I visited a supplier of handling units to machine builders. They want a small pneumatic gripper with two parallel fingers, for picking parts in assembly machines. Builders bolt it on and add their own jaws. They expect 1,500 a year of this size.

**Work**
- Total stroke 14 mm, both fingers moving equally.
- At 0.5 MPa, 30 N a finger gripping outwards and 27 N inwards, at the fingertips. Parts weigh up to 0.27 kg.
- 90 cycles a minute, and 5 million cycles without regreasing.
- Supply 0.1 to 0.6 MPa. It must complete its empty stroke at 0.1.
- Speed set by hand on the unit.
- Dust, fine chips and light oil mist.
- At most 95 mm long, 65 mm across the travel and 28 mm thick, without air fittings; under 190 g.

**What it must fit** (from the rear face and centre line)
- Rear plate: spigot 17 mm across and 1.5 mm high; M4 screws at (11, 7.5) and (-11, -7.5); 3 mm dowels at (±12, 0).
- Both broad faces: M4 at ±12 mm, 28 mm forward.
- One narrow face: M4 at ±7 mm, 22 mm forward. The other: two M5 air fittings at ±6.5 mm, 22.5 mm forward.
- Optional 4 mm round magnetic switches, sunk into a broad face.
- Jaws: finger ends 5 x 8 mm with 15 mm free, and M3 screws 4 and 11 mm from the end. The faces stand 14.4 to 14.6 mm apart closed and 28.6 to 29.8 mm open.

**Money:** works cost under €95, and no more than €12,000 for all tooling.

We have a general machine shop. Suppliers within reach do casting, plastics and rubber moulding, extrusion, stamping, sintering, heat treatment and plating.

## Design

**What the fingertips ask of the air**

The rating is at 0.5 MPa, but the unit must survive 0.6 MPa, where 30 N becomes 36 N a finger. A 0.27 kg part weighs 2.7 N. Two jaws at 27 N and friction 0.2 hold 10.8 N, four times that. So grip force and room set the design, and payload follows.

Gripping both ways means air on both sides of a piston. I give each finger 7.25 mm of travel, so that play does not eat into the 14 mm.

**One piston for two equal strokes**

Two opposed cylinders across the body are the first idea. Each needs a 10 mm bore with a 4 mm rod, which gives 33 N inwards before friction. Abreast, they take 20 of the 28 mm thickness before walls and switch grooves. They also double the seals and caps, and need racks and a pinion to stay in step. The cost aim rules that out.

One lengthwise piston with two bell cranks is the second. With 10 mm arms each crank swings about 43° and rubs on rounded ends, with two pins to wear.

I choose one piston pushing a wedge cam. Its two slanted rails slide in slots in the fingers, so both fingers keep in step within the rails' play, and the contacts are flat.

**Bore and wedge angle**

The rails lie 39° from the bore, so 7.25 mm at a finger takes 7.25 / tan 39° = 8.95 mm of piston travel.

A 12 mm bore with a 6 mm rod leaves 85 mm² for closing. That gives 85 x 0.5 / 2 / 0.81 = 26 N a finger without any friction, already under 27 N. A 16 mm bore leaves 173 mm² and gives 53 N. With greased contacts at friction 0.1, I estimate 30 N closing and 34 N opening at the tips, still to be tested.

At 45° the closing force would fall to about 24 N with the same losses. At 30° the force rises, but the piston needs 12.6 mm of stroke and the wedge grows longer, which takes up much of the spare length within 95 mm. I keep 39°.

**A rail that pushes and pulls**

Each cam flank carries a T-rail 2.6 mm thick. Its outer face pushes the finger open; its inner face pulls on two hooks to close it. When closed, only 3.8 mm of rail is in the finger. At 0.6 MPa the pull is 104 N, or 52 / sin 39° = 83 N on each rail. Spread over two hooks with 1.1 mm of overlap, that is 83 / (2 x 1.1 x 3.8) = 10 MPa.

Cam and fingers are C45 steel, hardened for wear. The cam's tracks are 3.2 mm wide so that a grinding wheel can enter. No wheel reaches the fingers' slots, so these are broached soft and keep 0.15 mm of play. The cam's shank is also the piston rod. Hard chrome protects the seal's track from rust.

**Guiding a finger loaded 35 mm away**

The tip is 35 mm from the middle of the guide, so 36 N makes a moment of 1,260 N mm. The finger base is a T-section 19.5 mm long. Taking its reactions 13 mm apart, this moment presses with about 97 N at each end of the base, and the cam's push adds up to 60 N. At full opening the heel is still 0.25 mm inside the crossbar, so the base never overhangs.

A plain running fit would keep 0.07 mm of play after coating. The slanted face and the chamfers leave 17.4 mm of the base to bear, so each tip could lean about 0.14 mm, and both together would move the closed gap by 0.28 mm, where 0.1 mm is allowed. So the fingers are ground in size steps and matched to each coated guide, with no more than 0.02 mm of play. The noses that meet when the fingers close are ground to size in pairs, which holds the closed gap to 0.01 mm with the fingers square.

The 8 mm neck carries 36 x 29.7 = 1,070 N mm above its root radius, or 21 MPa. Steel is there for wear, not for strength.

**The body**

The body holds about 30 cm³ of metal: 81 g in aluminium, about 236 g in steel, which alone breaks the mass limit. I use 6061-T6, hard anodised so that piston, rod and fingers run on it without bushes.

A die-casting tool at perhaps €25,000 is twice the tooling budget. An extrusion of the 34 mm stem cannot give the 54 mm crossbar. So the body is milled from flat bar and its cylinder is finished on the lathe.

The switch grooves leave 1.4 mm of wall at the thinnest place round the cylinder. There the hoop stress is 0.6 x 8.3 / 1.4 = 3.6 MPa. Beside the closing port, which is much narrower, the wall is 0.9 mm.

**Piston, bolt and rear cap**

The aluminium piston carries a bought seal and a split rubber magnet ring for the switches. One M3 bolt clamps it to the rod. At 0.9 N m the clamp force is about 0.9 / (0.2 x 0.003) = 1,500 N, or 300 MPa of tension before torsion. The bolt is therefore stainless 420, hardened and tempered to yield at 640 MPa. An O-ring in its head closes the leak through the bolt hole.

The rear plate's spigot takes the first 1.5 mm of the body. A turned cap sits behind it on a standard retaining ring, which avoids screws in a crowded face.

Opening ends when the piston meets the floor of the bore. Closing ends when the two finger bases meet, with over 0.6 mm left between piston and cap after rail play. The closed gap thus does not depend on the piston or the cap.

**Air and speed**

One port feeds the rod side through a 1.5 mm hole, which enters beyond the piston's bearing land even at full stroke. The other leads through a lengthwise duct, plugged by a pressed ball, past a needle and into the room behind the piston. That air goes in and out by the same way, so one needle slows both strokes.

Three turns open leave about 0.59 mm² at the seat. At 90 cycles a minute the piston averages 27 mm/s, so the air moves at 27 x 201 / 0.59 = 9 m/s there.

Hoses end at the M5 fittings. Switch leads leave their grooves at the rear.

**Keeping dust out of the guide**

Wipers would have to follow the guide's open mouth. A one-piece chloroprene cover closes it instead. It snaps into a groove round the crossbar and over a 10 mm knob on each finger. Deep folds round the fingers take up the travel. They are 0.85 mm thick, the least our mould fills, and 8.1 mm deep to stay soft. I estimate 2.2 N a finger at full stroke, to be tested. One simple mould is the only large tool, still to be priced.

**Putting it together**

1. Press in the ball and fit the greased rod seal from the rear.
2. Slide a finger of the matched pair into each end of the guide until its step is flush with the crossbar's end.
3. Lower the cam from the front. Its rails catch the hooks 13 mm before home, and pressing it home draws both fingers in.
4. Fit piston, bolt, cap and retaining ring from the rear. The piston now keeps the fingers on their rails.
5. Fit the needle unit, stretch the cover on and stick on the label.

A worn cover comes off without opening the air side.

**Check against the brief**

- Stroke and gap: 14.5 mm closed; 28.8 mm open after rail play. The closed gap is met by the sums: at worst the tips' lean moves the gaps by 2 x 35 x 0.02 / 17.4 = 0.08 mm. With 0.01 mm more for the paired noses the closed gap strays by 0.09 mm, where 0.1 mm is allowed. Under an outward grip the lean takes the open gap down to 28.8 - 0.08 = 28.72 mm, above its 28.6 mm limit. But 0.07 mm of error along the bore, between its floor and the rails, uses up that 0.12 mm, so the open gap isn't shown: the tolerances of body, piston, cam and fingers must be added up, and the stroke lengthened if they take more. The matching costs labour, and both gaps and free running at 0.1 MPa are to be tested on samples. Rail play lets the two fingers' positions differ by up to 0.2 mm.
- Grip: to be tested. At friction 0.15 I estimate only 27 N opening and 25 N closing, so the rating depends on the grease. If it can't stay near 0.1 for life, the wedge angle or the bore must change.
- Payload 0.27 kg: to be tested with the grip. Even 25 N a finger would hold 10 N at friction 0.2, against 2.7 N, for a part gripped at its centre.
- 90 cycles a minute: to be tested.
- Supply up to 0.6 MPa: the stresses from air worked out above are low; strength and leaks are to be tested.
- Empty stroke at 0.1 MPa: to be tested. I estimate about 5 N a finger is left to work the cover.
- 5 million cycles: to be tested. The cover is the likeliest to fail first.
- Dust, chips and mist: covered; sealing to be tested.
- Speed by hand: met by the needle, which shuts fully, but the two strokes cannot be set separately.
- Size: met, 83 x 56.4 x 24 mm within 95 x 65 x 28 mm; I estimate 58 mm across when the open fingers bulge the cover.
- Mass: met, 164 g where the limit is 190 g.
- Mounting, fittings, switch grooves and jaw screws: met, drawn at the brief's places and sizes, with 15 mm of finger free beyond the cover; switching is to be tested. A plate on a broad face must stop short of the cover, whose rim stands 0.2 mm proud. At the rear, a spigot of the full 1.5 mm just reaches the retaining ring when the air presses the ring back, so it must not be any higher. The buyer has to be asked for its upper limit, and the recess deepened if that is over 1.5 mm.
- Works cost and tooling: not costed; quotes for 1,500 a year have to be set against €95 and €12,000 before release. Bar stock, one cylinder, the retaining ring and a single rubber mould serve them.

Two more weak spots remain. The unit alone does not assure the grip if the air fails. So the instructions have the builder fit a double pilot-operated check valve with a hand vent right at the two air fittings wherever a falling part could do harm, to keep it held, gripped either way, when the supply is cut; it adds cost, and its holding time and the release and empty stroke through it at 0.1 MPa are to be tested. And the cam's nose comes within 0.1 mm of the cover's moulded shape at full opening, less than a rubber moulding's usual tolerance. So the cover's dome must be raised or the nose shortened before the mould is cut, and that place needs a look on the first mouldings.

design.py (build123d, millimetres) builds the pieces and their assembly, and ends with product, the parts list, where each made piece names the folder of its shop programs. Its other words: bodies: what moves as one, the first standing still; joins: how the copies of a body hold; joints: a tree, each at 0 in the pose drawn; after: joints that move first; holds_by: the pair that keeps a setting, or hand, or load; flexible: thin and springy; stops: copies that meet at the end of a range; loops: pins that close a linkage; cables: drawn only; order: each copy with the way it comes from, and how far; show: about six seconds of the product at work; stands: false if it is held, hung or bolted down; mounted: what a wall, door or bench holds; comes_out: pulls right out; along: threaded on before the wire is fixed; bends: pressed aside as the other moves; yearly: how many are made in a year; spec: the ratings, loads, sizes and flows of such a product; aside: pushed off its place meanwhile; drives: what moves each axis; tools: tool points with their payload.

FILE: design.py
"""Pneumatic parallel gripper with a wedge cam: 16 mm bore, 14 mm stroke, double acting.

Gripper frame: Z along the bore from the rear face to the fingertips, X the finger travel
(ports on +X), Y the thickness (switch grooves on +Y).
"""
from math import cos, pi, radians, sin, tan

from build123d import *


# Motion
CLOSED_GAP, OPEN_GAP = 14.5, 29
FINGER_STROKE = (OPEN_GAP - CLOSED_GAP) / 2
CYCLES_A_MINUTE, RATED_MPA, MOST_MPA = 90, 0.5, 0.6
RATED_GRIP = 30  # N a finger at the tips, opening; closing gives 27
WEDGE = 39  # the rails' angle to the bore
RATIO = tan(radians(WEDGE))
PISTON_STROKE = FINGER_STROKE / RATIO
RUNNING_PLAY = 0.06  # of the rod
GUIDE_PLAY = 0.02  # at most: the fingers are ground in size steps and matched to each coated guide, as play here leans the tips
COAT_ROOM = 0.04  # anodised fits are cut so much wider; after all coats the rod keeps 0.055 of play
RAIL_PLAY = 0.15  # the fingers' slots stay as hardened; air pressure keeps each rail on one flank
ROOT_R = 0.5  # in the inside corners of hardened steel
# Greased for life at assembly (friction 0.1): guide, rails, rod, bore and all seals. The cam pocket and the guide's relief hold the reserve.
GREASE = "lithium soap grease NLGI 2 with PTFE, fit for NBR and CR"

# Threads to ISO 261: (major diameter, pitch)
M3, M4, M5 = (3, 0.5), (4, 0.7), (5, 0.8)
M4_FINE, M2_5_FINE = (4, 0.5), (2.5, 0.35)
TAP_LEAD = 2  # pitches that a bottoming tap runs past the full thread
MOUTH, SMALL_MOUTH = 0.3, 0.2  # chamfers on holes
LEAD_IN, LEAD_IN_L = 0.3, 0.5  # chamfer wherever a seal or a fit enters

# Body, outside
STEM_W, STEM_L, BODY_T, SHOULDER_R = 34, 38.5, 23.6, 0.5
BAR_W, FLANGE_T, FLANGE_CHAMFER = 54, 1.5, 0.8
COVER_Z = STEM_L + FLANGE_T
BODY_L, BAR_T, BAR_R, BAR_CHAMFER = 53, 21.6, 1, 0.5  # the crossbar under the cover, clear of its folds
LIP_W, LIP_DEPTH = 2, 2  # groove for the cover's lip
SWITCH_D, SWITCH_MOUTH, SWITCH_SUNK = 4, 3, 2.3  # groove for a 4 mm round cylinder switch
SWITCH_PITCH, SWITCH_L = 13.6, 36
SWITCH_DRILLED = SWITCH_L - 1.8  # the undercut ends in a drill's point
SPOT_X, SPOT_Z, SPOT_D, SPOT_DEPTH = 14.4, 3.8, 1.6, 1.2  # inspection spot
DIMPLE_Z, DIMPLE_D = 20.3, 1  # between the ports
LABEL_L, LABEL_W, LABEL_T, LABEL_R, LABEL_Z = 26.2, 5.2, 0.1, 0.5, 16.5

# Mounting faces
FACE_PITCH, FACE_Z, FACE_THREAD = 24, 28, 8  # M4 in both broad faces
SIDE_PITCH, SIDE_Z, SIDE_THREAD, SIDE_DRILLED = 14, 22, 5, 7.5  # M4 opposite the ports
REAR_X, REAR_Y, REAR_THREAD, REAR_DRILLED = 11, 7.5, 8, 10.5  # M4 on a diagonal of the rear face
REAR_HOLES = [(REAR_X, REAR_Y), (-REAR_X, -REAR_Y)]
PIN_X, PIN_D, PIN_DEPTH, PIN_SLOT_L = 12, 3, 3, 4  # hole and slot for 3 mm dowels to ISO 2338
RECESS_D, RECESS_DEPTH = 17, 1.5  # centring recess H9

# Cylinder
BORE_D, ROD_D = 16, 6  # ISO 3320
BORE_L = 27
RING_GROOVE_D, RING_GROOVE_W, RING_T = 17.8, 1.1, 1  # DIN 472 17 x 1
RING_BACK, RING_ENDS, RING_LUG, RING_EYE, RING_GAP, RING_SPREAD = 2.1, 1.2, 3.4, 1.7, 2.6, 50
CAP_Z, CAP_FLANGE_T = RECESS_DEPTH + RING_GROOVE_W, 0.8
CAP_END_PLAY = 0.2  # the coated cap goes in clear of the ring's groove, though the shoulder's corner is round; the air holds it on the ring
BORE_Z = CAP_Z + CAP_FLANGE_T + CAP_END_PLAY
ROD_SEAL_D, ROD_SEAL_W, ROD_SEAL_FLARE, ROD_SEAL_HEEL = 9, 2.2, 0.4, 0.8
ROD_SEAL_Z, ROD_GROOVE_W, ROD_LIP_D = 28.5, 2.5, 8  # its groove
FUNNEL_D, FUNNEL_SLOPE = 9.2, 30  # leads the rod seal, heel first, through the groove's lip
RELIEF_D, RELIEF_W = 16.6, 1.4  # wider than the seals, at the bore's mouth and round the needle's hole
RAMP_IN, RAMP_OUT = 20, 30  # the slopes that squeeze the seals on their way in and out

# Air ways
PORT_Y, PORT_Z, PORT_THREAD, PORT_DRILLED = 6.5, 22.5, 4.5, 7.4  # for M5 x 0.8 fittings; +Y closes, -Y opens
FEED_D, FEED_Y, FEED_Z, FEED_DEPTH = 1.5, 5.4, 23.2, 12.5  # from the closing port to the rod side, beyond the piston's land
DUCT_X, DUCT_D, DUCT_L = 10, 2, 21.5  # from the opening port to the needle
BALL_D, BALL_SEAT_D, BALL_SEAT_L = 2.5, 2.46, 3.6  # the duct's plug and its press fit
BALL_SINK_D, BALL_SINK = 4, 0.5
NEEDLE_Z = 7
VALVE_SINK_D, VALVE_SINK, VALVE_THREAD, VALVE_DEPTH = 4.3, 1, 5.9, 8.5  # the needle's housing
FINE_LEAD_IN = 0.15  # for the needle unit's O-rings
SEAT_D, SEAT_DEPTH = 1.2, 13.6  # from the needle to the room behind the piston

# Finger guide and cam pocket
GUIDE_Z, GUIDE_W, GUIDE_H = 45.5, 17, 5  # T-slot
GUIDE_MOUTH, GUIDE_RELIEF = 11.8, 0.4
POCKET_Z, POCKET_L, POCKET_W, POCKET_R = 36.5, 30, 10, 3.5

# Wedge cam
CAM_Z, CAM_L, CAM_W, CAM_T, CAM_WEB = 37, 11.5, 25, 7, 2.6  # arrowhead; its rails end in slim tails that find the fingers' slots
APEX_Z = 51.5  # where the rails' inner flanks would meet
RAIL_W, TRACK_W, RAIL_CHAMFER = 2.6, 3.2, 0.5  # wide enough for a grinding wheel
SHANK_THREAD, SHANK_DRILLED = 6, 8

# Finger
OVERALL_L, TIP_T, TIP_W, TIP_CHAMFER = 83, 5, 8, 0.3
JAW_HOLE_END, JAW_HOLE_PITCH = 4, 7  # M3 for the user's jaws
FINGER_X = (CLOSED_GAP + TIP_T) / 2  # the noses that meet in the middle are ground in pairs, to hold the closed gap to 0.01
NECK_D, NECK_ROOT_R = 8, 0.8  # slim, to leave room for the cover's fold
KNOB_D, KNOB_Z, KNOB_END, KNOB_CHAMFER = 10, 65, 67, 0.25  # the collar is buttoned over it
BASE_L, BASE_H, BASE_CHAMFER = 19.5, 7, 0.4
BASE_STEP_W, BASE_STEP_L = 10.6, 16.5
SLOT_MOUTH_Z = GUIDE_H - BASE_CHAMFER  # the slope of the slot's mouth also chamfers the flanges' noses
HOOK_W, HOOK_GAP = 2.4, 3.8  # the hooks that reach into the cam's tracks
RAIL_SLOT_W = 7.8  # broached soft, as no wheel or wire gets in after hardening

# Piston
PISTON_L, PISTON_D, PISTON_RIM_D = 10, 15.85, 15
PISTON_NOSE_D, PISTON_NOSE_L = 12, 0.6
PISTON_Z = BORE_L - PISTON_STROKE - PISTON_L
SEAL_AT, SEAL_GROOVE_W, SEAL_ROOT_D = 1, 2.2, 12
SEAL_W, SEAL_H = 1.7, 2.25  # the seal's free section: 16.5 across when seated
MAGNET_AT, MAGNET_GROOVE_W, MAGNET_ROOT_D = 5.4, 3.1, 10.5  # the land between seal and magnet bears on the bore
MAGNET_D, MAGNET_W, MAGNET_SPLIT = 15.5, 3, 0.5  # split, to be sprung over the rim
HOLLOW_D, HOLLOW_L = 9, 1  # in piston and cap
SOCKET_L, PISTON_WEB, BOLT_HOLE_D = 3, 2, 3.4
SHANK_L = CAM_Z - (PISTON_Z + PISTON_L - SOCKET_L)
BOLT_SEAT = PISTON_L - SOCKET_L - PISTON_WEB

# Piston bolt: hardened and tempered stainless steel, 640 MPa yield; 0.9 N m, with thread locker, stresses it to 450 at most
BOLT_L, BOLT_RUN_OUT, BOLT_ROOT_R = 7, 1, 0.2
HEAD_BORE_D, HEAD_D, HEAD_H = 6, 5.9, 3.5
HEAD_GROOVE_AT, HEAD_GROOVE_W, HEAD_ROOT_D = 0.8, 1.4, 4.4
KEY_AF, KEY_DEPTH = 2.5, 2  # for a hexagon key to ISO 2936

# Cap
CAP_L, CAP_PLAY, CAP_FLOOR, CAP_NOSE_D = 4.7, 0.1, 1.2, 14.4
CAP_GROOVE_W, CAP_ROOT_D, CAP_LAND = 1.9, 13.5, 0.6
CAP_GROOVE_AT = 1.6  # keeps the O-ring between the bore's lead-in and its relief

# O-rings: (bore, cord)
CAP_RING, BOLT_RING = (13.5, 1.5), (4.3, 1)
HOLDER_RING, NEEDLE_RING = (3.2, 0.6), (1.6, 0.6)

# Speed needle; heights are measured from the port face. Holder: 0.2 N m, with thread locker
HOLDER_AF, HOLDER_HEX, NUT_AF, NUT_H, CROWN_INSET = 5, 1.6, 4.5, 1.8, 0.2
HOLDER_L, HOLDER_NECK_D = 5.1, 3.3
HOLDER_BORE_D, HOLDER_BORE_L = 2.6, 4.1
NEEDLE_TOP, NEEDLE_END_D, NEEDLE_END_L, SLOT_W, SLOT_DEPTH = 5.4, 2, 1.3, 0.5, 0.7
NEEDLE_THREAD_END, NEEDLE_LAND_AT = -1.2, -1.9
NEEDLE_LAND_D, NEEDLE_LAND = 2.52, 0.5  # too large for the thread's core, so the needle is captive
NEEDLE_GROOVE_AT, NEEDLE_GROOVE_W, NEEDLE_ROOT_D = NEEDLE_LAND_AT - NEEDLE_LAND, 0.9, 1.65
NEEDLE_STEM_D, NEEDLE_TIP_D, NEEDLE_TAPER = 1.5, 0.7, 10
NEEDLE_TURNS = 3  # open, as set
NEEDLE_LIFT = NEEDLE_TURNS * M2_5_FINE[1]

# Dust cover: chloroprene, 40 Shore A
COVER_W, COVER_END, COVER_R, COVER_FRONT_R = 56, 63, 1.3, 0.8
RIM_PROUD, RIM_L, RIM_R, RIM_BLEND = 0.2, 1.6, 1.3, 0.8
COLLAR_D, COLLAR_WAIST_D, COLLAR_END, COLLAR_R = 13.4, 12.6, 68, 0.9
CREST_D, CREST_END, CREST_R = 15.2, 64.2, 1.1
TROUGH_X, TROUGH_L, TROUGH_W, TROUGH_RIM_R = 13.3, 24, 18.4, 0.7  # the crest stays inside this rim over the whole stroke
TROUGH_Z, TROUGH_FLOOR_X, TROUGH_FLOOR_L, TROUGH_FLOOR_W = 54.9, 12, 21.4, 17.8
SKIRT_X, SKIRT_L, SKIRT_W = 12.5, 15.6, 14.4  # the foot of the fold's inner leg, which swings under the crest
DOME_Z, DOME_D, DOME_FOOT_D, DOME_R = 58.4, 13, 20, 2  # between the fingers the trough's floor rises over the cam's nose
FOLD_T, FOLD_R = 0.85, 0.6  # the thinnest that the mould fills; the fold is deep to make up for it, and takes 2.2 N a finger at full stroke
FRONT_T, BEND_R = 1, 0.25  # the front wall; the radius inside its edge and inside the crest
LIP_STRETCH, COLLAR_STRETCH, TIP_STRETCH = 0.4, 0.4, 0.2  # a side

ON_BASE = (Align.CENTER, Align.CENTER, Align.MIN)
UNDER = (Align.CENTER, Align.CENTER, Align.MAX)


def tap_drill(thread):
    return thread[0] - thread[1]


def tap_depth(thread, length):
    """How deep the tap goes for that length of full thread."""
    return length + TAP_LEAD * thread[1]


def ramp(wide, narrow, slope):
    """The length of a cone between two diameters."""
    return (wide - narrow) / 2 / tan(radians(slope))


def point_length(d, angle=118):
    return d / 2 / tan(radians(angle / 2))


def half_section(*corners):
    """The outline of a round piece, from (diameter, z) corners."""
    with BuildSketch(Plane.XZ) as section:
        Polygon(*[(d / 2, z) for d, z in corners], align=None)
    return section.sketch


def drilled(d, depth, angle=118):
    """The room of a drilled hole under z = 0."""
    with BuildPart() as room:
        revolve(half_section((0, 0), (d, 0), (d, -depth), (0, -depth - point_length(d, angle))))
    return room.part


def tapped(thread, length, depth, mouth=MOUTH, angle=118):
    """The room of a chamfered hole under z = 0 with that length of full thread, drilled to depth."""
    d, core, end = thread[0], tap_drill(thread), tap_depth(thread, length)
    with BuildPart() as room:
        revolve(half_section((0, 0), (d + 2 * mouth, 0), (d, -mouth), (d, -end), (core, -end), (core, -depth), (0, -depth - point_length(core, angle))))
    return room.part


def on_track(along, across):
    """(x, z) from the apex: along the +X rail toward the rear, and across it outward from its inner flank."""
    a = radians(WEDGE)
    return along * sin(a) + across * cos(a), across * sin(a) - along * cos(a)


def across_rail(x, z):
    """The plane square to the +X rail through an apex; its x runs outward from the rail's inner flank."""
    (ax, az), (nx, nz) = on_track(0, 1), on_track(1, 0)
    return Plane((x, 0, z), x_dir=(ax, 0, az), z_dir=(nx, 0, nz))


LABEL_FACE = Plane((0, BODY_T / 2, 0), x_dir=(0, 0, 1), z_dir=(0, 1, 0))  # its x is Z, its y is X
PLAIN_FACE = Plane((0, -BODY_T / 2, 0), x_dir=(0, 0, 1), z_dir=(0, -1, 0))
PORT_FACE = Plane.YZ.offset(STEM_W / 2)
SIDE_FACE = Plane((-STEM_W / 2, 0, 0), x_dir=(0, -1, 0), z_dir=(-1, 0, 0))
BAR_ENDS = [face.offset((BAR_W - STEM_W) / 2) for face in (PORT_FACE, SIDE_FACE)]
REAR_FACE = Plane((0, 0, 0), x_dir=(1, 0, 0), z_dir=(0, 0, -1))


def on_rear(*spots):
    return [REAR_FACE.location * Pos(x, -y) for x, y in spots]


def bore_outline():
    """(diameter, z) from the cap's shoulder to the floor: lead-in, land for the cap's O-ring, relief round the needle's hole, bore."""
    start, end = NEEDLE_Z - RELIEF_W / 2, NEEDLE_Z + RELIEF_W / 2
    way_in, way_out = ramp(RELIEF_D, BORE_D, RAMP_IN), ramp(RELIEF_D, BORE_D, RAMP_OUT)
    return [(RELIEF_D, BORE_Z), (BORE_D, BORE_Z + way_in), (BORE_D, start - way_out), (RELIEF_D, start), (RELIEF_D, end), (BORE_D, end + way_in), (BORE_D, BORE_L)]


def make_body():
    switch_y, mouth_end = BODY_T / 2 - SWITCH_SUNK, SWITCH_L - SWITCH_MOUTH / 2
    switches = [(side * SWITCH_PITCH / 2, switch_y) for side in (1, -1)]
    seal_end = ROD_SEAL_Z + ROD_GROOVE_W
    with BuildPart() as body:
        # Stem and flange
        Box(STEM_W, BODY_T, STEM_L, align=ON_BASE)
        with BuildSketch(Plane.XY.offset(STEM_L)) as flange:
            Rectangle(BAR_W, BODY_T)
            chamfer(flange.vertices(), FLANGE_CHAMFER)
        extrude(amount=FLANGE_T)
        shoulder = body.edges().filter_by(Axis.Y).filter_by_position(Axis.Z, STEM_L, STEM_L)
        fillet(shoulder.filter_by_position(Axis.X, -STEM_W / 2, STEM_W / 2), SHOULDER_R)

        # Crossbar, with the groove for the cover's lip
        with BuildSketch(Plane.XY.offset(COVER_Z)):
            RectangleRounded(BAR_W - 2 * LIP_DEPTH, BAR_T - 2 * LIP_DEPTH, BAR_R)
        extrude(amount=LIP_W)
        with BuildSketch(Plane.XY.offset(COVER_Z + LIP_W)):
            RectangleRounded(BAR_W, BAR_T, BAR_R)
        extrude(amount=BODY_L - COVER_Z - LIP_W)

        # Finger guide, with a lead-in at each end, and cam pocket
        with BuildSketch(Plane.YZ):
            with Locations((0, GUIDE_Z)):
                Rectangle(GUIDE_W, GUIDE_H, align=(Align.CENTER, Align.MIN))
                Rectangle(GUIDE_MOUTH, BODY_L - GUIDE_Z, align=(Align.CENTER, Align.MIN))
                Rectangle(POCKET_W, GUIDE_RELIEF, align=(Align.CENTER, Align.MAX))
        extrude(amount=BAR_W / 2, both=True, mode=Mode.SUBTRACT)
        chamfer(body.edges().group_by(Axis.Z)[-1], BAR_CHAMFER)
        with BuildSketch(*BAR_ENDS):
            with Locations((0, GUIDE_Z + GUIDE_H / 2)):
                Rectangle(GUIDE_W + 2 * LEAD_IN, GUIDE_H + 2 * LEAD_IN)
        extrude(amount=-LEAD_IN, taper=45, mode=Mode.SUBTRACT)
        with BuildSketch(Plane.XY.offset(POCKET_Z)):
            RectangleRounded(POCKET_L, POCKET_W, POCKET_R)
        extrude(amount=GUIDE_Z - POCKET_Z, mode=Mode.SUBTRACT)

        # Recess, ring groove, bore, rod seal groove and rod guide
        revolve(half_section(
            (0, 0), (RECESS_D + 2 * LEAD_IN, 0), (RECESS_D, LEAD_IN), (RECESS_D, RECESS_DEPTH), (RING_GROOVE_D, RECESS_DEPTH),
            (RING_GROOVE_D, CAP_Z), (RECESS_D, CAP_Z), (RECESS_D, BORE_Z), *bore_outline(),
            (FUNNEL_D, BORE_L), (ROD_LIP_D, BORE_L + ramp(FUNNEL_D, ROD_LIP_D, FUNNEL_SLOPE)), (ROD_LIP_D, ROD_SEAL_Z), (ROD_SEAL_D, ROD_SEAL_Z), (ROD_SEAL_D, seal_end),
            (ROD_D, seal_end), (ROD_D, POCKET_Z - LEAD_IN), (ROD_D + 2 * LEAD_IN, POCKET_Z), (0, POCKET_Z)), mode=Mode.SUBTRACT)

        # Switch grooves
        with Locations(*on_rear(*switches)):
            add(drilled(SWITCH_D, SWITCH_DRILLED), mode=Mode.SUBTRACT)
        with BuildSketch(LABEL_FACE):
            with Locations(*[(0, x) for x, _ in switches]):
                SlotOverall(2 * SWITCH_L, SWITCH_MOUTH)
        extrude(amount=-SWITCH_SUNK, mode=Mode.SUBTRACT)
        with Locations(*[(x, y, mouth_end) for x, y in switches]):
            Sphere(SWITCH_MOUTH / 2, rotation=(90, 0, 0), mode=Mode.SUBTRACT)
            Cylinder(SWITCH_MOUTH / 2, SWITCH_MOUTH, align=UNDER, mode=Mode.SUBTRACT)

        # Mounting holes
        with Locations(LABEL_FACE, PLAIN_FACE):
            with Locations((FACE_Z, FACE_PITCH / 2), (FACE_Z, -FACE_PITCH / 2)):
                add(tapped(M4, FACE_THREAD, BODY_T / 2), mode=Mode.SUBTRACT)
        with Locations(SIDE_FACE):
            with Locations((SIDE_PITCH / 2, SIDE_Z), (-SIDE_PITCH / 2, SIDE_Z)):
                add(tapped(M4, SIDE_THREAD, SIDE_DRILLED), mode=Mode.SUBTRACT)
        with Locations(*on_rear(*REAR_HOLES)):
            add(tapped(M4, REAR_THREAD, REAR_DRILLED, SMALL_MOUTH), mode=Mode.SUBTRACT)

        # Dowel hole and slot
        with Locations(*on_rear((PIN_X, 0))):
            CounterSinkHole(PIN_D / 2, PIN_D / 2 + LEAD_IN, PIN_DEPTH, 90)
        with BuildSketch():
            with Locations((-PIN_X, 0)):
                SlotOverall(PIN_SLOT_L, PIN_D)
        extrude(amount=PIN_DEPTH, mode=Mode.SUBTRACT)
        chamfer(body.faces().sort_by(Axis.Z)[0].inner_wires().sort_by_distance((-PIN_X, 0, 0))[0].edges(), LEAD_IN)

        # Ports, and the way from the closing port to the rod side
        with Locations(PORT_FACE):
            with Locations((PORT_Y, PORT_Z), (-PORT_Y, PORT_Z)):
                add(tapped(M5, PORT_THREAD, PORT_DRILLED, angle=180), mode=Mode.SUBTRACT)
            with Locations((FEED_Y, FEED_Z)):
                add(drilled(FEED_D, FEED_DEPTH), mode=Mode.SUBTRACT)

            # Needle housing and seat
            with Locations((-PORT_Y, NEEDLE_Z)):
                CounterSinkHole(VALVE_SINK_D / 2, VALVE_SINK_D / 2 + FINE_LEAD_IN, VALVE_SINK, 90)
                Cylinder(M4_FINE[0] / 2, VALVE_THREAD, align=UNDER, mode=Mode.SUBTRACT)
                Cylinder(tap_drill(M4_FINE) / 2, VALVE_DEPTH, align=UNDER, mode=Mode.SUBTRACT)
                add(drilled(SEAT_D, SEAT_DEPTH), mode=Mode.SUBTRACT)
            with Locations((0, DIMPLE_Z)):
                Cone(0, DIMPLE_D / 2, DIMPLE_D / 2, align=UNDER, mode=Mode.SUBTRACT)

        # Duct from the opening port to the needle, with the seat of its plug
        with Locations(*on_rear((DUCT_X, -PORT_Y))):
            add(drilled(DUCT_D, DUCT_L), mode=Mode.SUBTRACT)
            add(drilled(BALL_SEAT_D, BALL_SEAT_L), mode=Mode.SUBTRACT)
            Cylinder(BALL_SINK_D / 2, BALL_SINK, align=UNDER, mode=Mode.SUBTRACT)

        # Inspection spot
        with Locations(LABEL_FACE.location * Pos(SPOT_Z, SPOT_X)):
            add(drilled(SPOT_D, SPOT_DEPTH), mode=Mode.SUBTRACT)
    return body.part


def make_finger():
    """Origin: on the neck's axis, in the floor of the guide. The nose points to -x."""
    nose, heel, top = -FINGER_X, BASE_L - FINGER_X, OVERALL_L - GUIDE_Z
    rail, play = across_rail(nose, APEX_Z - GUIDE_Z), GUIDE_PLAY / 2
    knob, knob_end, flange_top = KNOB_Z - GUIDE_Z, KNOB_END - GUIDE_Z, GUIDE_H - play
    with BuildPart() as finger:
        # Base, with a chamfered sole
        with BuildSketch(Plane.XY.offset(play)) as base:
            with Locations(((nose + heel) / 2, 0)):
                Rectangle(BASE_L, GUIDE_W - GUIDE_PLAY)
            chamfer(base.vertices(), BASE_CHAMFER)
        extrude(amount=BASE_H - play)
        chamfer(finger.edges().group_by(Axis.Z)[0], LEAD_IN)

        # A step on each side and at the heel leaves the chamfered flanges that run in the guide
        with BuildSketch(Plane.YZ):
            with Locations((0, flange_top + BASE_H / 2)):
                with GridLocations(BASE_STEP_W + GUIDE_W, 0, 2, 1):
                    RectangleRounded(GUIDE_W, BASE_H, ROOT_R)
        extrude(amount=BASE_L, both=True, mode=Mode.SUBTRACT)
        with BuildSketch(Plane.XZ):
            with Locations((nose + BASE_STEP_L, flange_top)):
                RectangleRounded(BASE_L, BASE_H, ROOT_R, align=(Align.MIN, Align.MIN))
        extrude(amount=GUIDE_W, both=True, mode=Mode.SUBTRACT)
        rim = finger.faces().filter_by(Plane.XY).group_by(Axis.Z)[1].edges()
        chamfer(rim.group_by(Axis.Y)[0] + rim.group_by(Axis.Y)[-1] + rim.filter_by_position(Axis.X, heel - BASE_CHAMFER, heel + BASE_CHAMFER), LEAD_IN)

        # Neck, and the knob that keeps the cover's collar
        revolve(half_section((0, BASE_H), (NECK_D, BASE_H), (NECK_D, knob), (KNOB_D, knob), (KNOB_D, knob_end - KNOB_CHAMFER), (KNOB_D - 2 * KNOB_CHAMFER, knob_end), (0, knob_end)))
        fillet(finger.edges(Select.LAST).filter_by(GeomType.CIRCLE).sort_by(Axis.Z)[0], NECK_ROOT_R)

        # Tip, with the threads for the user's jaws
        with Locations((0, 0, knob_end)):
            Box(TIP_T, TIP_W, top - knob_end, align=ON_BASE)
        chamfer(finger.edges().group_by(Axis.Z)[-1], TIP_CHAMFER)
        with Locations(*[Pos(side * TIP_T / 2, 0, top - JAW_HOLE_END - k * JAW_HOLE_PITCH) * Rot(0, side * 90, 0) for side in (1, -1) for k in (0, 1)]):
            CounterSinkHole(M3[0] / 2, M3[0] / 2 + SMALL_MOUTH, TIP_T / 2, 90)

        # Slanted face, T-slot for the cam's rail, and the slot's square mouth
        with BuildSketch(rail):
            with Locations((-HOOK_W, 0)):
                Rectangle(BASE_H, 2 * GUIDE_W, align=(Align.MAX, Align.CENTER))
            Rectangle(2 * HOOK_W, HOOK_GAP)
            with Locations((RAIL_W / 2, 0)):
                RectangleRounded(RAIL_W + RAIL_PLAY, RAIL_SLOT_W, ROOT_R)
        extrude(amount=BASE_L, mode=Mode.SUBTRACT)
        with BuildSketch(Plane.XZ):
            Polygon((nose, SLOT_MOUTH_Z), (nose + (BASE_H - SLOT_MOUTH_Z) / RATIO, BASE_H), (nose, BASE_H), align=None)
        extrude(amount=GUIDE_W, both=True, mode=Mode.SUBTRACT)
    return finger.part


def cam_outline():
    """The right half of the arrowhead, (x, z) from the middle of its rear face."""
    apex, rail = APEX_Z - CAM_Z, RAIL_W / cos(radians(WEDGE))
    return [(CAM_W / 2, 0), (CAM_W / 2, apex - (CAM_W / 2 - rail) / RATIO), (rail + (apex - CAM_L) * RATIO, CAM_L)]


def make_wedge_cam():
    """Origin: the middle of the arrowhead's rear face."""
    shank_d = ROD_D - RUNNING_PLAY
    with BuildPart() as cam:
        with BuildSketch(Plane.XZ):
            Polygon((0, 0), *cam_outline(), (0, CAM_L), align=None)
        extrude(amount=CAM_T / 2, both=True)

        # A track in each face leaves a chamfered T-rail along the flank
        with BuildSketch(across_rail(0, APEX_Z - CAM_Z)):
            with Locations((-TRACK_W / 2, 0)):
                with GridLocations(0, CAM_WEB + CAM_T, 1, 2):
                    RectangleRounded(TRACK_W, CAM_T, ROOT_R)
            with Locations((RAIL_W / 2, 0)):
                with GridLocations(RAIL_W, CAM_T, 2, 2):
                    RegularPolygon(RAIL_CHAMFER, 4)
        extrude(amount=CAM_W, both=True, mode=Mode.SUBTRACT)
        mirror(about=Plane.YZ)

        # Shank, which is the piston rod, with a round relief behind the head
        with BuildSketch(Plane.XZ):
            Polygon((0, 0), (0, -SHANK_L), (shank_d / 2 - LEAD_IN, -SHANK_L), (shank_d / 2, LEAD_IN_L - SHANK_L), (shank_d / 2, 0), align=None)
            with Locations((shank_d / 2, -ROOT_R)):
                Circle(ROOT_R, mode=Mode.SUBTRACT)
        revolve()
        with Locations(REAR_FACE.offset(SHANK_L)):
            add(tapped(M3, SHANK_THREAD, SHANK_DRILLED, SMALL_MOUTH), mode=Mode.SUBTRACT)
    return cam.part


def make_piston():
    """Origin: the rear face."""
    seal_end, magnet_end, nose = SEAL_AT + SEAL_GROOVE_W, MAGNET_AT + MAGNET_GROOVE_W, PISTON_L - PISTON_NOSE_L
    socket, c = PISTON_L - SOCKET_L, LEAD_IN
    with BuildPart() as piston:
        revolve(half_section(
            (HOLLOW_D + 2 * c, 0), (PISTON_RIM_D - 2 * c, 0), (PISTON_RIM_D, c), (PISTON_RIM_D, SEAL_AT),
            (SEAL_ROOT_D, SEAL_AT), (SEAL_ROOT_D, seal_end), (PISTON_D, seal_end), (PISTON_D, MAGNET_AT - c), (PISTON_D - 2 * c, MAGNET_AT),
            (MAGNET_ROOT_D, MAGNET_AT), (MAGNET_ROOT_D, magnet_end), (PISTON_RIM_D, magnet_end), (PISTON_RIM_D, nose - c), (PISTON_RIM_D - 2 * c, nose),
            (PISTON_NOSE_D, nose), (PISTON_NOSE_D, PISTON_L - c), (PISTON_NOSE_D - 2 * c, PISTON_L),
            (ROD_D + 2 * c, PISTON_L), (ROD_D, PISTON_L - c), (ROD_D, socket), (BOLT_HOLE_D, socket), (BOLT_HOLE_D, BOLT_SEAT),
            (HEAD_BORE_D, BOLT_SEAT), (HEAD_BORE_D, HOLLOW_L + LEAD_IN_L), (HEAD_BORE_D + 2 * c, HOLLOW_L), (HOLLOW_D, HOLLOW_L), (HOLLOW_D, c)))
    return piston.part


def make_piston_bolt():
    """Origin: the face that bears on the piston; the shank points to -z."""
    d, c, groove_end = M3[0], LEAD_IN, HEAD_GROOVE_AT + HEAD_GROOVE_W
    with BuildPart() as bolt:
        revolve(half_section(
            (0, -BOLT_L), (d - 2 * c, -BOLT_L), (d, c - BOLT_L), (d, 0), (HEAD_D - 2 * c, 0), (HEAD_D, c), (HEAD_D, HEAD_GROOVE_AT),
            (HEAD_ROOT_D, HEAD_GROOVE_AT), (HEAD_ROOT_D, groove_end), (HEAD_D, groove_end), (HEAD_D, HEAD_H - c), (HEAD_D - 2 * c, HEAD_H), (0, HEAD_H)))
        fillet(bolt.edges().filter_by(GeomType.CIRCLE).filter_by_position(Axis.Z, 0, 0).sort_by(SortBy.RADIUS)[0], BOLT_ROOT_R)
        with Locations((0, 0, HEAD_H)):
            add(drilled(KEY_AF, KEY_DEPTH + c), mode=Mode.SUBTRACT)
        with BuildSketch(Plane.XY.offset(HEAD_H)):
            RegularPolygon(KEY_AF / 2, 6, major_radius=False)
        extrude(amount=-KEY_DEPTH, mode=Mode.SUBTRACT)
    return bolt.part


def make_cap():
    """Origin: the rear face."""
    groove_end, c = CAP_GROOVE_AT + CAP_GROOVE_W, LEAD_IN
    flange_d, land_d, land_end = RECESS_D - CAP_PLAY, BORE_D - CAP_PLAY, groove_end + CAP_LAND
    with BuildPart() as cap:
        revolve(half_section(
            (0, 0), (flange_d, 0), (flange_d, CAP_FLANGE_T), (land_d, CAP_FLANGE_T), (land_d, CAP_GROOVE_AT), (CAP_ROOT_D, CAP_GROOVE_AT),
            (CAP_ROOT_D, groove_end), (land_d, groove_end), (land_d, land_end - c), (land_d - 2 * c, land_end), (CAP_NOSE_D, land_end), (CAP_NOSE_D, CAP_L - c),
            (CAP_NOSE_D - 2 * c, CAP_L), (HOLLOW_D + 2 * c, CAP_L), (HOLLOW_D, CAP_L - c), (HOLLOW_D, CAP_FLOOR), (0, CAP_FLOOR)))
    return cap.part


def crown(af):
    """The 30 degree chamfer on a hexagon's corners: its inner diameter, its outer diameter and its height."""
    inner, outer = af - CROWN_INSET, af / cos(radians(30)) + CROWN_INSET
    return inner, outer, (outer - inner) / 2 * tan(radians(30))


def make_needle_holder():
    """Origin: the face that bears on the body; the hexagon stands on +z."""
    d, inner, bore_end = M4_FINE[0], M2_5_FINE[0], HOLDER_BORE_L - HOLDER_L
    face_d, corner_d, bevel = crown(HOLDER_AF)
    with BuildPart() as holder:
        with BuildSketch(Plane.XY.offset(-HOLDER_L)):
            RegularPolygon(HOLDER_AF / 2, 6, major_radius=False)
        extrude(amount=HOLDER_L + HOLDER_HEX)
        revolve(half_section(
            (HOLDER_BORE_D, FINE_LEAD_IN - HOLDER_L), (HOLDER_BORE_D + 2 * FINE_LEAD_IN, -HOLDER_L), (d - 2 * LEAD_IN, -HOLDER_L), (d, LEAD_IN - HOLDER_L), (d, -VALVE_SINK),
            (HOLDER_NECK_D, -VALVE_SINK), (HOLDER_NECK_D, 0), (corner_d, 0), (corner_d, HOLDER_HEX - bevel), (face_d, HOLDER_HEX),
            (inner, HOLDER_HEX), (inner, bore_end), (HOLDER_BORE_D, bore_end)), mode=Mode.INTERSECT)
    return holder.part


def needle_taper():
    """The heights at which the needle's taper begins and ends."""
    at_seat, slope = NEEDLE_LIFT - VALVE_DEPTH, 2 * tan(radians(NEEDLE_TAPER))
    return at_seat + (NEEDLE_STEM_D - SEAT_D) / slope, at_seat - (SEAT_D - NEEDLE_TIP_D) / slope


def make_needle():
    """Origin: level with the port face, as set; the slotted end stands on +z."""
    d, thread_top, groove_end = M2_5_FINE[0], NEEDLE_TOP - NEEDLE_END_L, NEEDLE_GROOVE_AT - NEEDLE_GROOVE_W
    taper_top, tip = needle_taper()
    with BuildPart() as needle:
        revolve(half_section(
            (0, NEEDLE_TOP), (NEEDLE_END_D, NEEDLE_TOP), (NEEDLE_END_D, thread_top), (d, thread_top - (d - NEEDLE_END_D) / 2), (d, NEEDLE_THREAD_END),
            (NEEDLE_END_D, NEEDLE_THREAD_END), (NEEDLE_END_D, NEEDLE_LAND_AT), (NEEDLE_LAND_D, NEEDLE_LAND_AT), (NEEDLE_LAND_D, NEEDLE_GROOVE_AT),
            (NEEDLE_ROOT_D, NEEDLE_GROOVE_AT), (NEEDLE_ROOT_D, groove_end), (NEEDLE_LAND_D, groove_end), (NEEDLE_LAND_D, groove_end - NEEDLE_LAND),
            (NEEDLE_STEM_D, groove_end - NEEDLE_LAND), (NEEDLE_STEM_D, taper_top), (NEEDLE_TIP_D, tip), (0, tip)))
        with Locations((0, 0, NEEDLE_TOP)):
            Box(SLOT_W, d, SLOT_DEPTH, align=UNDER, mode=Mode.SUBTRACT)
    return needle.part


def make_lock_nut():
    face_d, corner_d, bevel = crown(NUT_AF)
    with BuildPart() as nut:
        with BuildSketch():
            RegularPolygon(NUT_AF / 2, 6, major_radius=False)
        extrude(amount=NUT_H)
        revolve(half_section((M2_5_FINE[0], 0), (face_d, 0), (corner_d, bevel), (corner_d, NUT_H - bevel), (face_d, NUT_H), (M2_5_FINE[0], NUT_H)), mode=Mode.INTERSECT)
    return nut.part


def under_fold(grown):
    """What lies under the trough's floor, with the dome for the cam; less by a wall."""
    high, low, foot = DOME_Z - COVER_Z, TROUGH_Z - COVER_Z, DOME_FOOT_D / 2
    with BuildPart() as under:
        with BuildSketch(Plane.XZ) as section:
            Polygon((-COVER_W, 0), (COVER_W, 0), (COVER_W, low), (foot, low), (DOME_D / 2, high), (-COVER_W, high), align=None)
            fillet(section.vertices().filter_by_position(Axis.X, 0, foot), DOME_R)
            if grown:
                offset(amount=-grown)
            split(bisect_by=Plane.YZ)
        revolve()
    return under.part


def fold(grown):
    """The moat round the +X collar, narrow inward and wide outward as the closed fingers leave it; grown by a wall."""
    floor, front = Plane.XY.offset(TROUGH_Z - COVER_Z - FRONT_T), Plane.XY.offset(COVER_END - COVER_Z)
    with BuildPart() as moat:
        for plane, x, length, width in ((floor, TROUGH_FLOOR_X, TROUGH_FLOOR_L, TROUGH_FLOOR_W), (front, TROUGH_X, TROUGH_L, TROUGH_W)):
            with BuildSketch(plane):
                with Locations((x, 0)):
                    Ellipse(length / 2 + grown, width / 2 + grown)
        loft()
        with BuildSketch(floor):
            with Locations((SKIRT_X, 0)):
                Ellipse(SKIRT_L / 2 - grown, SKIRT_W / 2 - grown)
        with BuildSketch(front):
            with Locations((FINGER_X, 0)):
                Circle(CREST_D / 2 - grown)
        loft(mode=Mode.SUBTRACT)
        add(under_fold(grown), mode=Mode.SUBTRACT)
        fillet(moat.edges(Select.NEW), FOLD_R + grown)
    return moat.part


def collar():
    """A collar on the crest of its fold, as a solid."""
    front, crest, top = COVER_END - COVER_Z, CREST_END - COVER_Z, COLLAR_END - COVER_Z
    with BuildPart() as boss:
        revolve(half_section((0, front), (CREST_D, front), (CREST_D, crest), (COLLAR_WAIST_D, crest), (COLLAR_D, top), (0, top)))
        fillet(boss.edges().filter_by(GeomType.CIRCLE).group_by(Axis.Z)[1].sort_by(SortBy.RADIUS)[-1], CREST_R)
        fillet(boss.edges().group_by(Axis.Z)[-1], COLLAR_R)
    return boss.part


def collar_room():
    """The room in a collar: under the crest, through the bead that grips the neck, round the knob and the tip."""
    front, crest, knob, knob_end = (z - COVER_Z for z in (COVER_END, CREST_END - FOLD_T, KNOB_Z, KNOB_END))
    crest_d, bead_d, knob_d = CREST_D - 2 * FOLD_T, NECK_D - 2 * COLLAR_STRETCH, KNOB_D - 2 * COLLAR_STRETCH
    with BuildPart() as room:
        revolve(half_section((0, front), (crest_d, front), (crest_d, crest), (bead_d, crest), (bead_d, knob), (knob_d, knob), (knob_d, knob_end), (0, knob_end)))
        fillet(room.edges().filter_by(GeomType.CIRCLE).group_by(Axis.Z)[1], BEND_R)
        with Locations((0, 0, knob_end)):
            Box(TIP_T - 2 * TIP_STRETCH, TIP_W - 2 * TIP_STRETCH, COLLAR_END - KNOB_END, align=ON_BASE)
    return room.part


def cover_outside():
    """The dust cover as a solid. Origin: the middle of its rear face."""
    with BuildPart() as outside:
        for z, proud in ((0, RIM_PROUD), (RIM_L, RIM_PROUD), (RIM_L + RIM_BLEND, 0), (COVER_END - COVER_Z, 0)):
            with BuildSketch(Plane.XY.offset(z)):
                RectangleRounded(COVER_W + 2 * proud, BODY_T + 2 * proud, COVER_R + proud)
        loft(ruled=True)
        fillet(outside.edges().group_by(Axis.Z)[0], RIM_R)
        fillet(outside.edges().group_by(Axis.Z)[-1], COVER_FRONT_R)
        with PolarLocations(0, 2):
            add(fold(0), mode=Mode.SUBTRACT)
        front = outside.faces().filter_by(Plane.XY).group_by(Axis.Z)[-1].sort_by(SortBy.AREA)[-1]
        fillet(front.inner_wires().edges(), TROUGH_RIM_R)
        with PolarLocations(FINGER_X, 2):
            add(collar())
    return outside.part


def cover_inside():
    """The room in the dust cover, open at the lip and at both fingertips."""
    with BuildPart() as room:
        with BuildSketch():
            RectangleRounded(BAR_W - 2 * LIP_DEPTH - 2 * LIP_STRETCH, BAR_T - 2 * LIP_DEPTH - 2 * LIP_STRETCH, BAR_R)
        extrude(amount=LIP_W)
        with BuildSketch(Plane.XY.offset(LIP_W)):
            RectangleRounded(BAR_W, BAR_T, BAR_R)
        extrude(amount=COVER_END - FRONT_T - COVER_Z - LIP_W)
        fillet(room.edges().group_by(Axis.Z)[-1], BEND_R)
        with Locations((FINGER_X, 0, COVER_END - COVER_Z), (-FINGER_X, 0, COVER_END - COVER_Z)):
            Cylinder(CREST_D / 2, FRONT_T, align=UNDER)
        with PolarLocations(0, 2):
            add(fold(FOLD_T), mode=Mode.SUBTRACT)
        with PolarLocations(FINGER_X, 2):
            add(collar_room())
    return room.part


def make_dust_cover():
    with BuildPart() as cover:
        add(cover_outside())
        add(cover_inside(), mode=Mode.SUBTRACT)
    return cover.part


def make_label():
    with BuildPart() as label:
        with BuildSketch():
            RectangleRounded(LABEL_L, LABEL_W, LABEL_R)
        extrude(amount=LABEL_T)
    return label.part


def make_o_ring(bore, cord):
    with BuildPart() as ring:
        Torus((bore + cord) / 2, cord / 2)
    return ring.part


def make_piston_seal():
    """A waisted ring of two beads; origin in its middle plane."""
    with BuildPart() as seal:
        with BuildSketch(Plane.XZ):
            with Locations(((SEAL_ROOT_D + BORE_D) / 4, 0)):
                with GridLocations(SEAL_H - SEAL_W, 0, 2, 1):
                    Circle(SEAL_W / 2)
        revolve()
    return seal.part


def make_rod_seal():
    """A U-ring; origin at its heel, the lips point to -z."""
    middle, flare, lip = (ROD_D + ROD_SEAL_D) / 2, ROD_SEAL_FLARE, ROD_SEAL_HEEL
    with BuildPart() as seal:
        revolve(half_section(
            (ROD_D, 0), (ROD_SEAL_D, 0), (ROD_SEAL_D, -ROD_SEAL_W / 2), (ROD_SEAL_D + flare, -ROD_SEAL_W), (ROD_SEAL_D + flare - 1.5 * lip, -ROD_SEAL_W),
            (middle + flare, -lip), (middle - flare, -lip), (ROD_D - flare + 1.5 * lip, -ROD_SEAL_W), (ROD_D - flare, -ROD_SEAL_W), (ROD_D, -ROD_SEAL_W / 2)))
    return seal.part


def make_magnet():
    with BuildPart() as magnet:
        Cylinder(MAGNET_D / 2, MAGNET_W, align=ON_BASE)
        Hole(MAGNET_ROOT_D / 2)
        Box(MAGNET_SPLIT, MAGNET_D, MAGNET_W, align=(Align.CENTER, Align.MAX, Align.MIN), mode=Mode.SUBTRACT)
    return magnet.part


def make_retaining_ring():
    """DIN 472 17 x 1, as it sits in its groove."""
    with BuildPart() as ring:
        with BuildSketch():
            Circle(RING_GROOVE_D / 2)
            with Locations((0, (RING_ENDS - RING_BACK) / 2)):
                Circle((RING_GROOVE_D - RING_BACK - RING_ENDS) / 2, mode=Mode.SUBTRACT)
            with PolarLocations((RECESS_D - RING_LUG) / 2, 2, -90 - RING_SPREAD / 2, RING_SPREAD, endpoint=True):
                Circle(RING_LUG / 2)
                Circle(RING_EYE / 2, mode=Mode.SUBTRACT)
            Rectangle(RING_GAP, RING_GROOVE_D, align=(Align.CENTER, Align.MAX), mode=Mode.SUBTRACT)
        extrude(amount=RING_T)
    return ring.part


def make_ball_plug():
    with BuildPart() as ball:
        Sphere(BALL_D / 2)
    return ball.part


AXIS_HEIGHT = BODY_T / 2 + RIM_PROUD
HOME = Plane((0, 0, AXIS_HEIGHT), x_dir=(0, -1, 0), z_dir=(-1, 0, 0)).location
VALVE = HOME * PORT_FACE.location * Pos(-PORT_Y, NEEDLE_Z)
BOLT = HOME * Pos(0, 0, PISTON_Z + BOLT_SEAT) * Rot(180, 0, 0)


def way(x, y, z):
    return [-z, -x, y]


def at(x, y, z):
    return way(x, y + AXIS_HEIGHT, z)

if __name__ == "__main__":
    finger = make_finger()
    assembly = Compound(children=[
        HOME * make_body(),  # Body-1
        HOME * Pos(FINGER_X, 0, GUIDE_Z) * finger,  # Finger-1
        HOME * Pos(-FINGER_X, 0, GUIDE_Z) * Rot(0, 0, 180) * finger,  # Finger-2
        HOME * Pos(0, 0, CAM_Z) * make_wedge_cam(),  # Wedge cam-1
        HOME * Pos(0, 0, PISTON_Z) * make_piston(),  # Piston-1
        HOME * Pos(0, 0, PISTON_Z + SEAL_AT + SEAL_GROOVE_W / 2) * make_piston_seal(),  # Piston seal-1
        HOME * Pos(0, 0, PISTON_Z + MAGNET_AT) * make_magnet(),  # Magnet-1
        BOLT * make_piston_bolt(),  # Piston bolt-1
        BOLT * Pos(0, 0, HEAD_GROOVE_AT + HEAD_GROOVE_W / 2) * make_o_ring(*BOLT_RING),  # Bolt O-ring-1
        HOME * Pos(0, 0, ROD_SEAL_Z + ROD_GROOVE_W) * make_rod_seal(),  # Rod seal-1
        HOME * Pos(0, 0, CAP_Z) * make_cap(),  # Cap-1
        HOME * Pos(0, 0, CAP_Z + CAP_GROOVE_AT + CAP_GROOVE_W / 2) * make_o_ring(*CAP_RING),  # Cap O-ring-1
        HOME * Pos(0, 0, CAP_Z - RING_T) * make_retaining_ring(),  # Retaining ring-1
        HOME * Pos(DUCT_X, -PORT_Y, BALL_SINK + BALL_D / 2) * make_ball_plug(),  # Ball plug-1
        VALVE * make_needle_holder(),  # Needle holder-1
        VALVE * Pos(0, 0, -VALVE_SINK / 2) * make_o_ring(*HOLDER_RING),  # Holder O-ring-1
        VALVE * make_needle(),  # Needle-1
        VALVE * Pos(0, 0, NEEDLE_GROOVE_AT - NEEDLE_GROOVE_W / 2) * make_o_ring(*NEEDLE_RING),  # Needle O-ring-1
        VALVE * Pos(0, 0, HOLDER_HEX) * make_lock_nut(),  # Lock nut-1
        HOME * Pos(0, 0, COVER_Z) * make_dust_cover(),  # Dust cover-1
        HOME * LABEL_FACE.location * Pos(LABEL_Z, 0) * make_label(),  # Label-1
    ])

FRONT, REAR, PORT_SIDE, FAR_SIDE = way(0, 0, 1), way(0, 0, -1), way(1, 0, 0), way(-1, 0, 0)
RAIL_X, RAIL_Z = on_track(APEX_Z - GUIDE_Z, RAIL_W / 2)
WAITING = BAR_W / 2 - BASE_STEP_L  # a finger waits for the cam with its step flush with the end of the crossbar
CATCH = WAITING / RATIO  # the rails meet the waiting hooks this far before the cam is home
NEEDLE_AT, NEEDLE_TURN = at(STEM_W / 2, -PORT_Y, NEEDLE_Z), 360 * NEEDLE_TURNS
NEEDLE_OUT = round(360 * (HOLDER_BORE_L - HOLDER_L - NEEDLE_LAND_AT) / M2_5_FINE[1])
NUT_OFF = round(360 * (NEEDLE_TOP - HOLDER_HEX) / M2_5_FINE[1])
MOST_BAR, MOST_GRIP = 10 * MOST_MPA, RATED_GRIP * MOST_MPA / RATED_MPA
BLACK_NICKEL = "#3b342c nickel"
PISTON_AREA = pi * BORE_D ** 2 / 4


def thread(size, male, start, end):
    return {"male": male, "d": size[0], "pitch": size[1], "from": start, "to": end}


def o_ring(size):
    return {"bought": f"ORING {size[0]}x{size[1]}", "material": "rubber NBR", "finish": "black rubber"}


product = {
    "name": "Pneumatic parallel gripper, wedge cam, 16 mm bore, long stroke",
    "yearly": 1500,  # of this one size and stroke
    "pieces": {
        "Body": {"folder": "body", "material": "aluminium 6061-T6", "finish": "aluminium",
                 "threads": [thread(M4_FINE, False, [STEM_W / 2 - VALVE_SINK, -PORT_Y, NEEDLE_Z], [STEM_W / 2 - VALVE_THREAD, -PORT_Y, NEEDLE_Z])]},
        "Finger": {"folder": "finger", "material": "steel C45", "finish": "#7d7462 phosphated steel"},
        "Wedge cam": {"folder": "wedge_cam", "material": "steel C45", "finish": "chrome",
                      "threads": [thread(M3, False, [0, 0, -SHANK_L], [0, 0, SHANK_THREAD - SHANK_L])]},
        "Piston": {"folder": "piston", "material": "aluminium 6061-T6", "finish": "aluminium"},
        "Piston bolt": {"folder": "piston_bolt", "material": "stainless steel 420", "finish": "stainless steel",
                        "threads": [thread(M3, True, [0, 0, -BOLT_RUN_OUT], [0, 0, -BOLT_L])]},
        "Cap": {"folder": "cap", "material": "aluminium 6061-T6", "finish": "aluminium"},
        "Needle holder": {"folder": "needle_holder", "material": "brass C360", "finish": BLACK_NICKEL,
                          "threads": [thread(M4_FINE, True, [0, 0, -VALVE_SINK], [0, 0, -HOLDER_L]), thread(M2_5_FINE, False, [0, 0, HOLDER_HEX], [0, 0, HOLDER_BORE_L - HOLDER_L])]},
        "Needle": {"folder": "needle", "material": "brass C360", "finish": BLACK_NICKEL,
                   "threads": [thread(M2_5_FINE, True, [0, 0, NEEDLE_TOP - NEEDLE_END_L], [0, 0, NEEDLE_THREAD_END])]},
        "Lock nut": {"folder": "lock_nut", "material": "brass C360", "finish": BLACK_NICKEL,
                     "threads": [thread(M2_5_FINE, False, [0, 0, 0], [0, 0, NUT_H])]},
        "Dust cover": {"folder": "dust_cover", "material": "rubber CR", "finish": "black rubber"},
        "Label": {"folder": "label", "material": "PET", "finish": "white plastic"},
        "Piston seal": {"bought": f"pneumatic piston seal {BORE_D} x {SEAL_ROOT_D} x {SEAL_W}, NBR", "material": "rubber NBR", "finish": "black rubber"},
        "Rod seal": {"bought": "pneumatic U-ring rod seal 6 x 9 x 2.2, NBR", "material": "rubber NBR", "finish": "black rubber"},
        "Magnet": {"bought": "split rubber magnet ring for a 16 mm cylinder, 15.5 x 10.5 x 3", "material": "rubber NBR", "finish": "#4a3a30 rubber", "grams": 1.1},
        "Retaining ring": {"bought": "internal retaining ring DIN 472 17x1, nickel plated", "material": "spring steel", "finish": "nickel", "flexible": True},
        "Ball plug": {"bought": f"BALL {BALL_D}"},
        "Cap O-ring": o_ring(CAP_RING),
        "Bolt O-ring": o_ring(BOLT_RING),
        "Holder O-ring": o_ring(HOLDER_RING),
        "Needle O-ring": o_ring(NEEDLE_RING),
    },
    "bodies": {
        "frame": ["Body-1"],
        "piston": ["Piston-1", "Wedge cam-1", "Piston bolt-1", "Bolt O-ring-1", "Piston seal-1", "Magnet-1"],
        "finger A": ["Finger-1"],
        "finger B": ["Finger-2"],
        "needle": ["Needle-1", "Needle O-ring-1"],
        "lock nut": ["Lock nut-1"],
    },
    # Thread locker, which holds the piston bolt and the needle holder, is not listed as a join
    "joins": [["Ball plug-1", "Body-1", "press"], ["Label-1", "Body-1", "glue"]],
    "joints": [
        {"name": "piston", "type": "slide", "on": "frame", "moves": "piston", "at": at(0, 0, BORE_L), "axis": FRONT, "range": [0, PISTON_STROKE]},
        {"name": "finger A", "type": "slide", "on": "frame", "moves": "finger A", "at": at(FINGER_X, 0, GUIDE_Z + GUIDE_H / 2), "axis": PORT_SIDE, "range": [0, FINGER_STROKE]},
        {"name": "finger B", "type": "slide", "on": "frame", "moves": "finger B", "at": at(-FINGER_X, 0, GUIDE_Z + GUIDE_H / 2), "axis": FAR_SIDE, "range": [0, FINGER_STROKE]},
        # The speed is set by hand, from shut on the seat until the land meets the holder's thread; the lock nut keeps it.
        {"name": "needle", "type": "screw", "on": "frame", "moves": "needle", "at": NEEDLE_AT, "axis": PORT_SIDE, "pitch": M2_5_FINE[1],
         "range": [-NEEDLE_TURN, NEEDLE_OUT], "after": {"lock nut": NEEDLE_TURN}, "holds_by": ["Lock nut-1", "Needle holder-1"]},
        {"name": "lock nut", "type": "screw", "on": "needle", "moves": "lock nut", "at": NEEDLE_AT, "axis": PORT_SIDE, "pitch": M2_5_FINE[1],
         "range": [0, NUT_OFF], "comes_out": True},
    ],
    # Each slot is a flat T-rail of the cam in a T-slot of the finger, not a pin
    "loops": [
        {"between": [name, "piston"], "type": "slot", "at": at(side * RAIL_X, 0, APEX_Z + RAIL_Z), "axis": way(0, 1, 0),
         "along": way(side * sin(radians(WEDGE)), 0, -cos(radians(WEDGE)))} for name, side in (("finger A", 1), ("finger B", -1))
    ],
    "stops": [
        {"joint": "piston", "at": 0, "between": ["Finger-1", "Finger-2"]},
        {"joint": "piston", "at": PISTON_STROKE, "between": ["Piston-1", "Body-1"]},
        {"joint": "needle", "at": -NEEDLE_TURN, "between": ["Needle-1", "Body-1"]},
    ],
    # The cover's lip stays in the body's groove and its collars ride on the fingers; only the folds between them flex.
    "bends": [["Dust cover-1", "Finger-1"], ["Dust cover-1", "Finger-2"]],
    # The ratings are the push that opens; the rod takes a seventh off the pull that closes
    "drives": [{"joint": "piston", "by": ["Body-1", "Piston-1"], "rated": round(RATED_MPA * PISTON_AREA), "peak": round(MOST_MPA * PISTON_AREA),
                "speed": round(2 * PISTON_STROKE * CYCLES_A_MINUTE / 60), "brake": False}],
    "tools": [{"on": "Finger-1", "at": at(0, 0, OVERALL_L), "payload_kg": 0.27}],  # a tenth of the closing grip
    # Supply: filtered air, 0.1 to 0.6 MPa, from the host's 5/2 valve, which is also the stop circuit. The piston sweeps 1.8 cm3.
    # Where a falling part could do harm, the builder fits a double pilot-operated check valve with a hand vent right at the ports.
    # Opening: port -Y, duct, needle seat, room behind the piston. Closing: port +Y, feed hole, rod side.
    # There is no electric part: the magnet works the user's 24 V switches, whose leads leave the grooves at the rear.
    "cables": [],
    "order": [
        {"put": ["Body-1"]},
        {"put": ["Ball plug-1"], "from": REAR, "travel": 5},
        {"put": ["Rod seal-1"], "from": REAR, "travel": 36, "grease": GREASE},
        {"put": ["Finger-1"], "from": PORT_SIDE, "travel": 30, "grease": GREASE},
        {"put": ["Finger-2"], "from": FAR_SIDE, "travel": 30, "grease": GREASE},
        # The cam goes straight in until its rod is in the guide and the rails' tails lie on the hooks of the waiting fingers.
        # The rest is a closing stroke: pressed home, it draws both in. Seen from the cam, the body then comes up the rod and each finger up its rail.
        {"put": ["Wedge cam-1"], "from": FRONT, "travel": 60, "grease": GREASE,
         "aside": {"Finger-1": way(WAITING, 0, -CATCH), "Finger-2": way(-WAITING, 0, -CATCH), **{name: way(0, 0, -CATCH) for name in ("Body-1", "Ball plug-1", "Rod seal-1")}}},
        {"group": "piston", "steps": [{"put": ["Piston-1"]}, {"put": ["Magnet-1"], "from": FRONT, "travel": 12}, {"put": ["Piston seal-1"], "from": REAR, "travel": 6}]},
        {"put": ["@piston"], "from": REAR, "travel": 25, "grease": GREASE},
        {"group": "bolt", "steps": [{"put": ["Piston bolt-1"]}, {"put": ["Bolt O-ring-1"], "from": FRONT, "travel": 12}]},
        {"put": ["@bolt"], "from": REAR, "travel": 26, "grease": GREASE},
        {"group": "cap", "steps": [{"put": ["Cap-1"]}, {"put": ["Cap O-ring-1"], "from": FRONT, "travel": 6}]},
        {"put": ["@cap"], "from": REAR, "travel": 10, "grease": GREASE},
        {"put": ["Retaining ring-1"], "from": REAR, "travel": 5},
        {"group": "needle", "steps": [{"put": ["Needle-1"]}, {"put": ["Needle O-ring-1"], "from": FAR_SIDE, "travel": 9},
                                      {"put": ["Needle holder-1"], "from": PORT_SIDE, "travel": 12}, {"put": ["Holder O-ring-1"], "from": FAR_SIDE, "travel": 10}]},
        {"put": ["@needle"], "from": PORT_SIDE, "travel": 12, "grease": GREASE},
        {"put": ["Lock nut-1"], "from": PORT_SIDE, "travel": 6},
        {"put": ["Dust cover-1"], "from": FRONT, "travel": 46},
        {"put": ["Label-1"], "from": way(0, 1, 0), "travel": 5},
    ],
    "show": [
        {"move": {"piston": PISTON_STROKE}, "seconds": 1.2},  # open
        {"move": {"piston": PISTON_STROKE / 2}, "seconds": 0.8},
        {"move": {"piston": PISTON_STROKE / 2}, "seconds": 0.8},  # hold it
        {"move": {"piston": PISTON_STROKE}, "seconds": 0.8},  # let go
        {"move": {"piston": 0}, "seconds": 1},  # a full cycle
        {"move": {"piston": PISTON_STROKE}, "seconds": 0.7},
        {"move": {"piston": 0}, "seconds": 0.7},
    ],
    "stands": False,
    "mounted": ["Body-1"],
    "spec": {
        "grams": 164,
        "size": [OVERALL_L, COVER_W, BODY_T],
        "mates": [["Body-1", "M5"], ["Body-1", "M4"], ["Finger-1", "M3"], ["Finger-2", "M3"]],
        "work": [{"drive": "piston", "by": "fluid", "out": name, "travel": FINGER_STROKE, "newtons": RATED_GRIP, "rated": round(RATED_MPA * PISTON_AREA)} for name in ("finger A", "finger B")],
        "loads": [
            {"in": "Body-1", "bar": MOST_BAR},
            {"on": "Finger-1", "newtons": MOST_GRIP, "way": PORT_SIDE, "at": at(CLOSED_GAP / 2, 0, OVERALL_L)},
            {"on": "Finger-2", "newtons": MOST_GRIP, "way": FAR_SIDE, "at": at(-CLOSED_GAP / 2, 0, OVERALL_L)},
        ],
        "flows": [
            {"of": "air", "bar": MOST_BAR, "in": at(STEM_W / 2 - 1, -PORT_Y, PORT_Z), "out": at(0, 0, PISTON_Z - 1),
             "open": {"needle": 0}, "shut": {"lock nut": NEEDLE_TURN, "needle": -NEEDLE_TURN}},
            {"of": "air", "bar": MOST_BAR, "in": at(STEM_W / 2 - 1, PORT_Y, PORT_Z), "out": at(ROD_D, 0, BORE_L - 1)},
        ],
    },
}
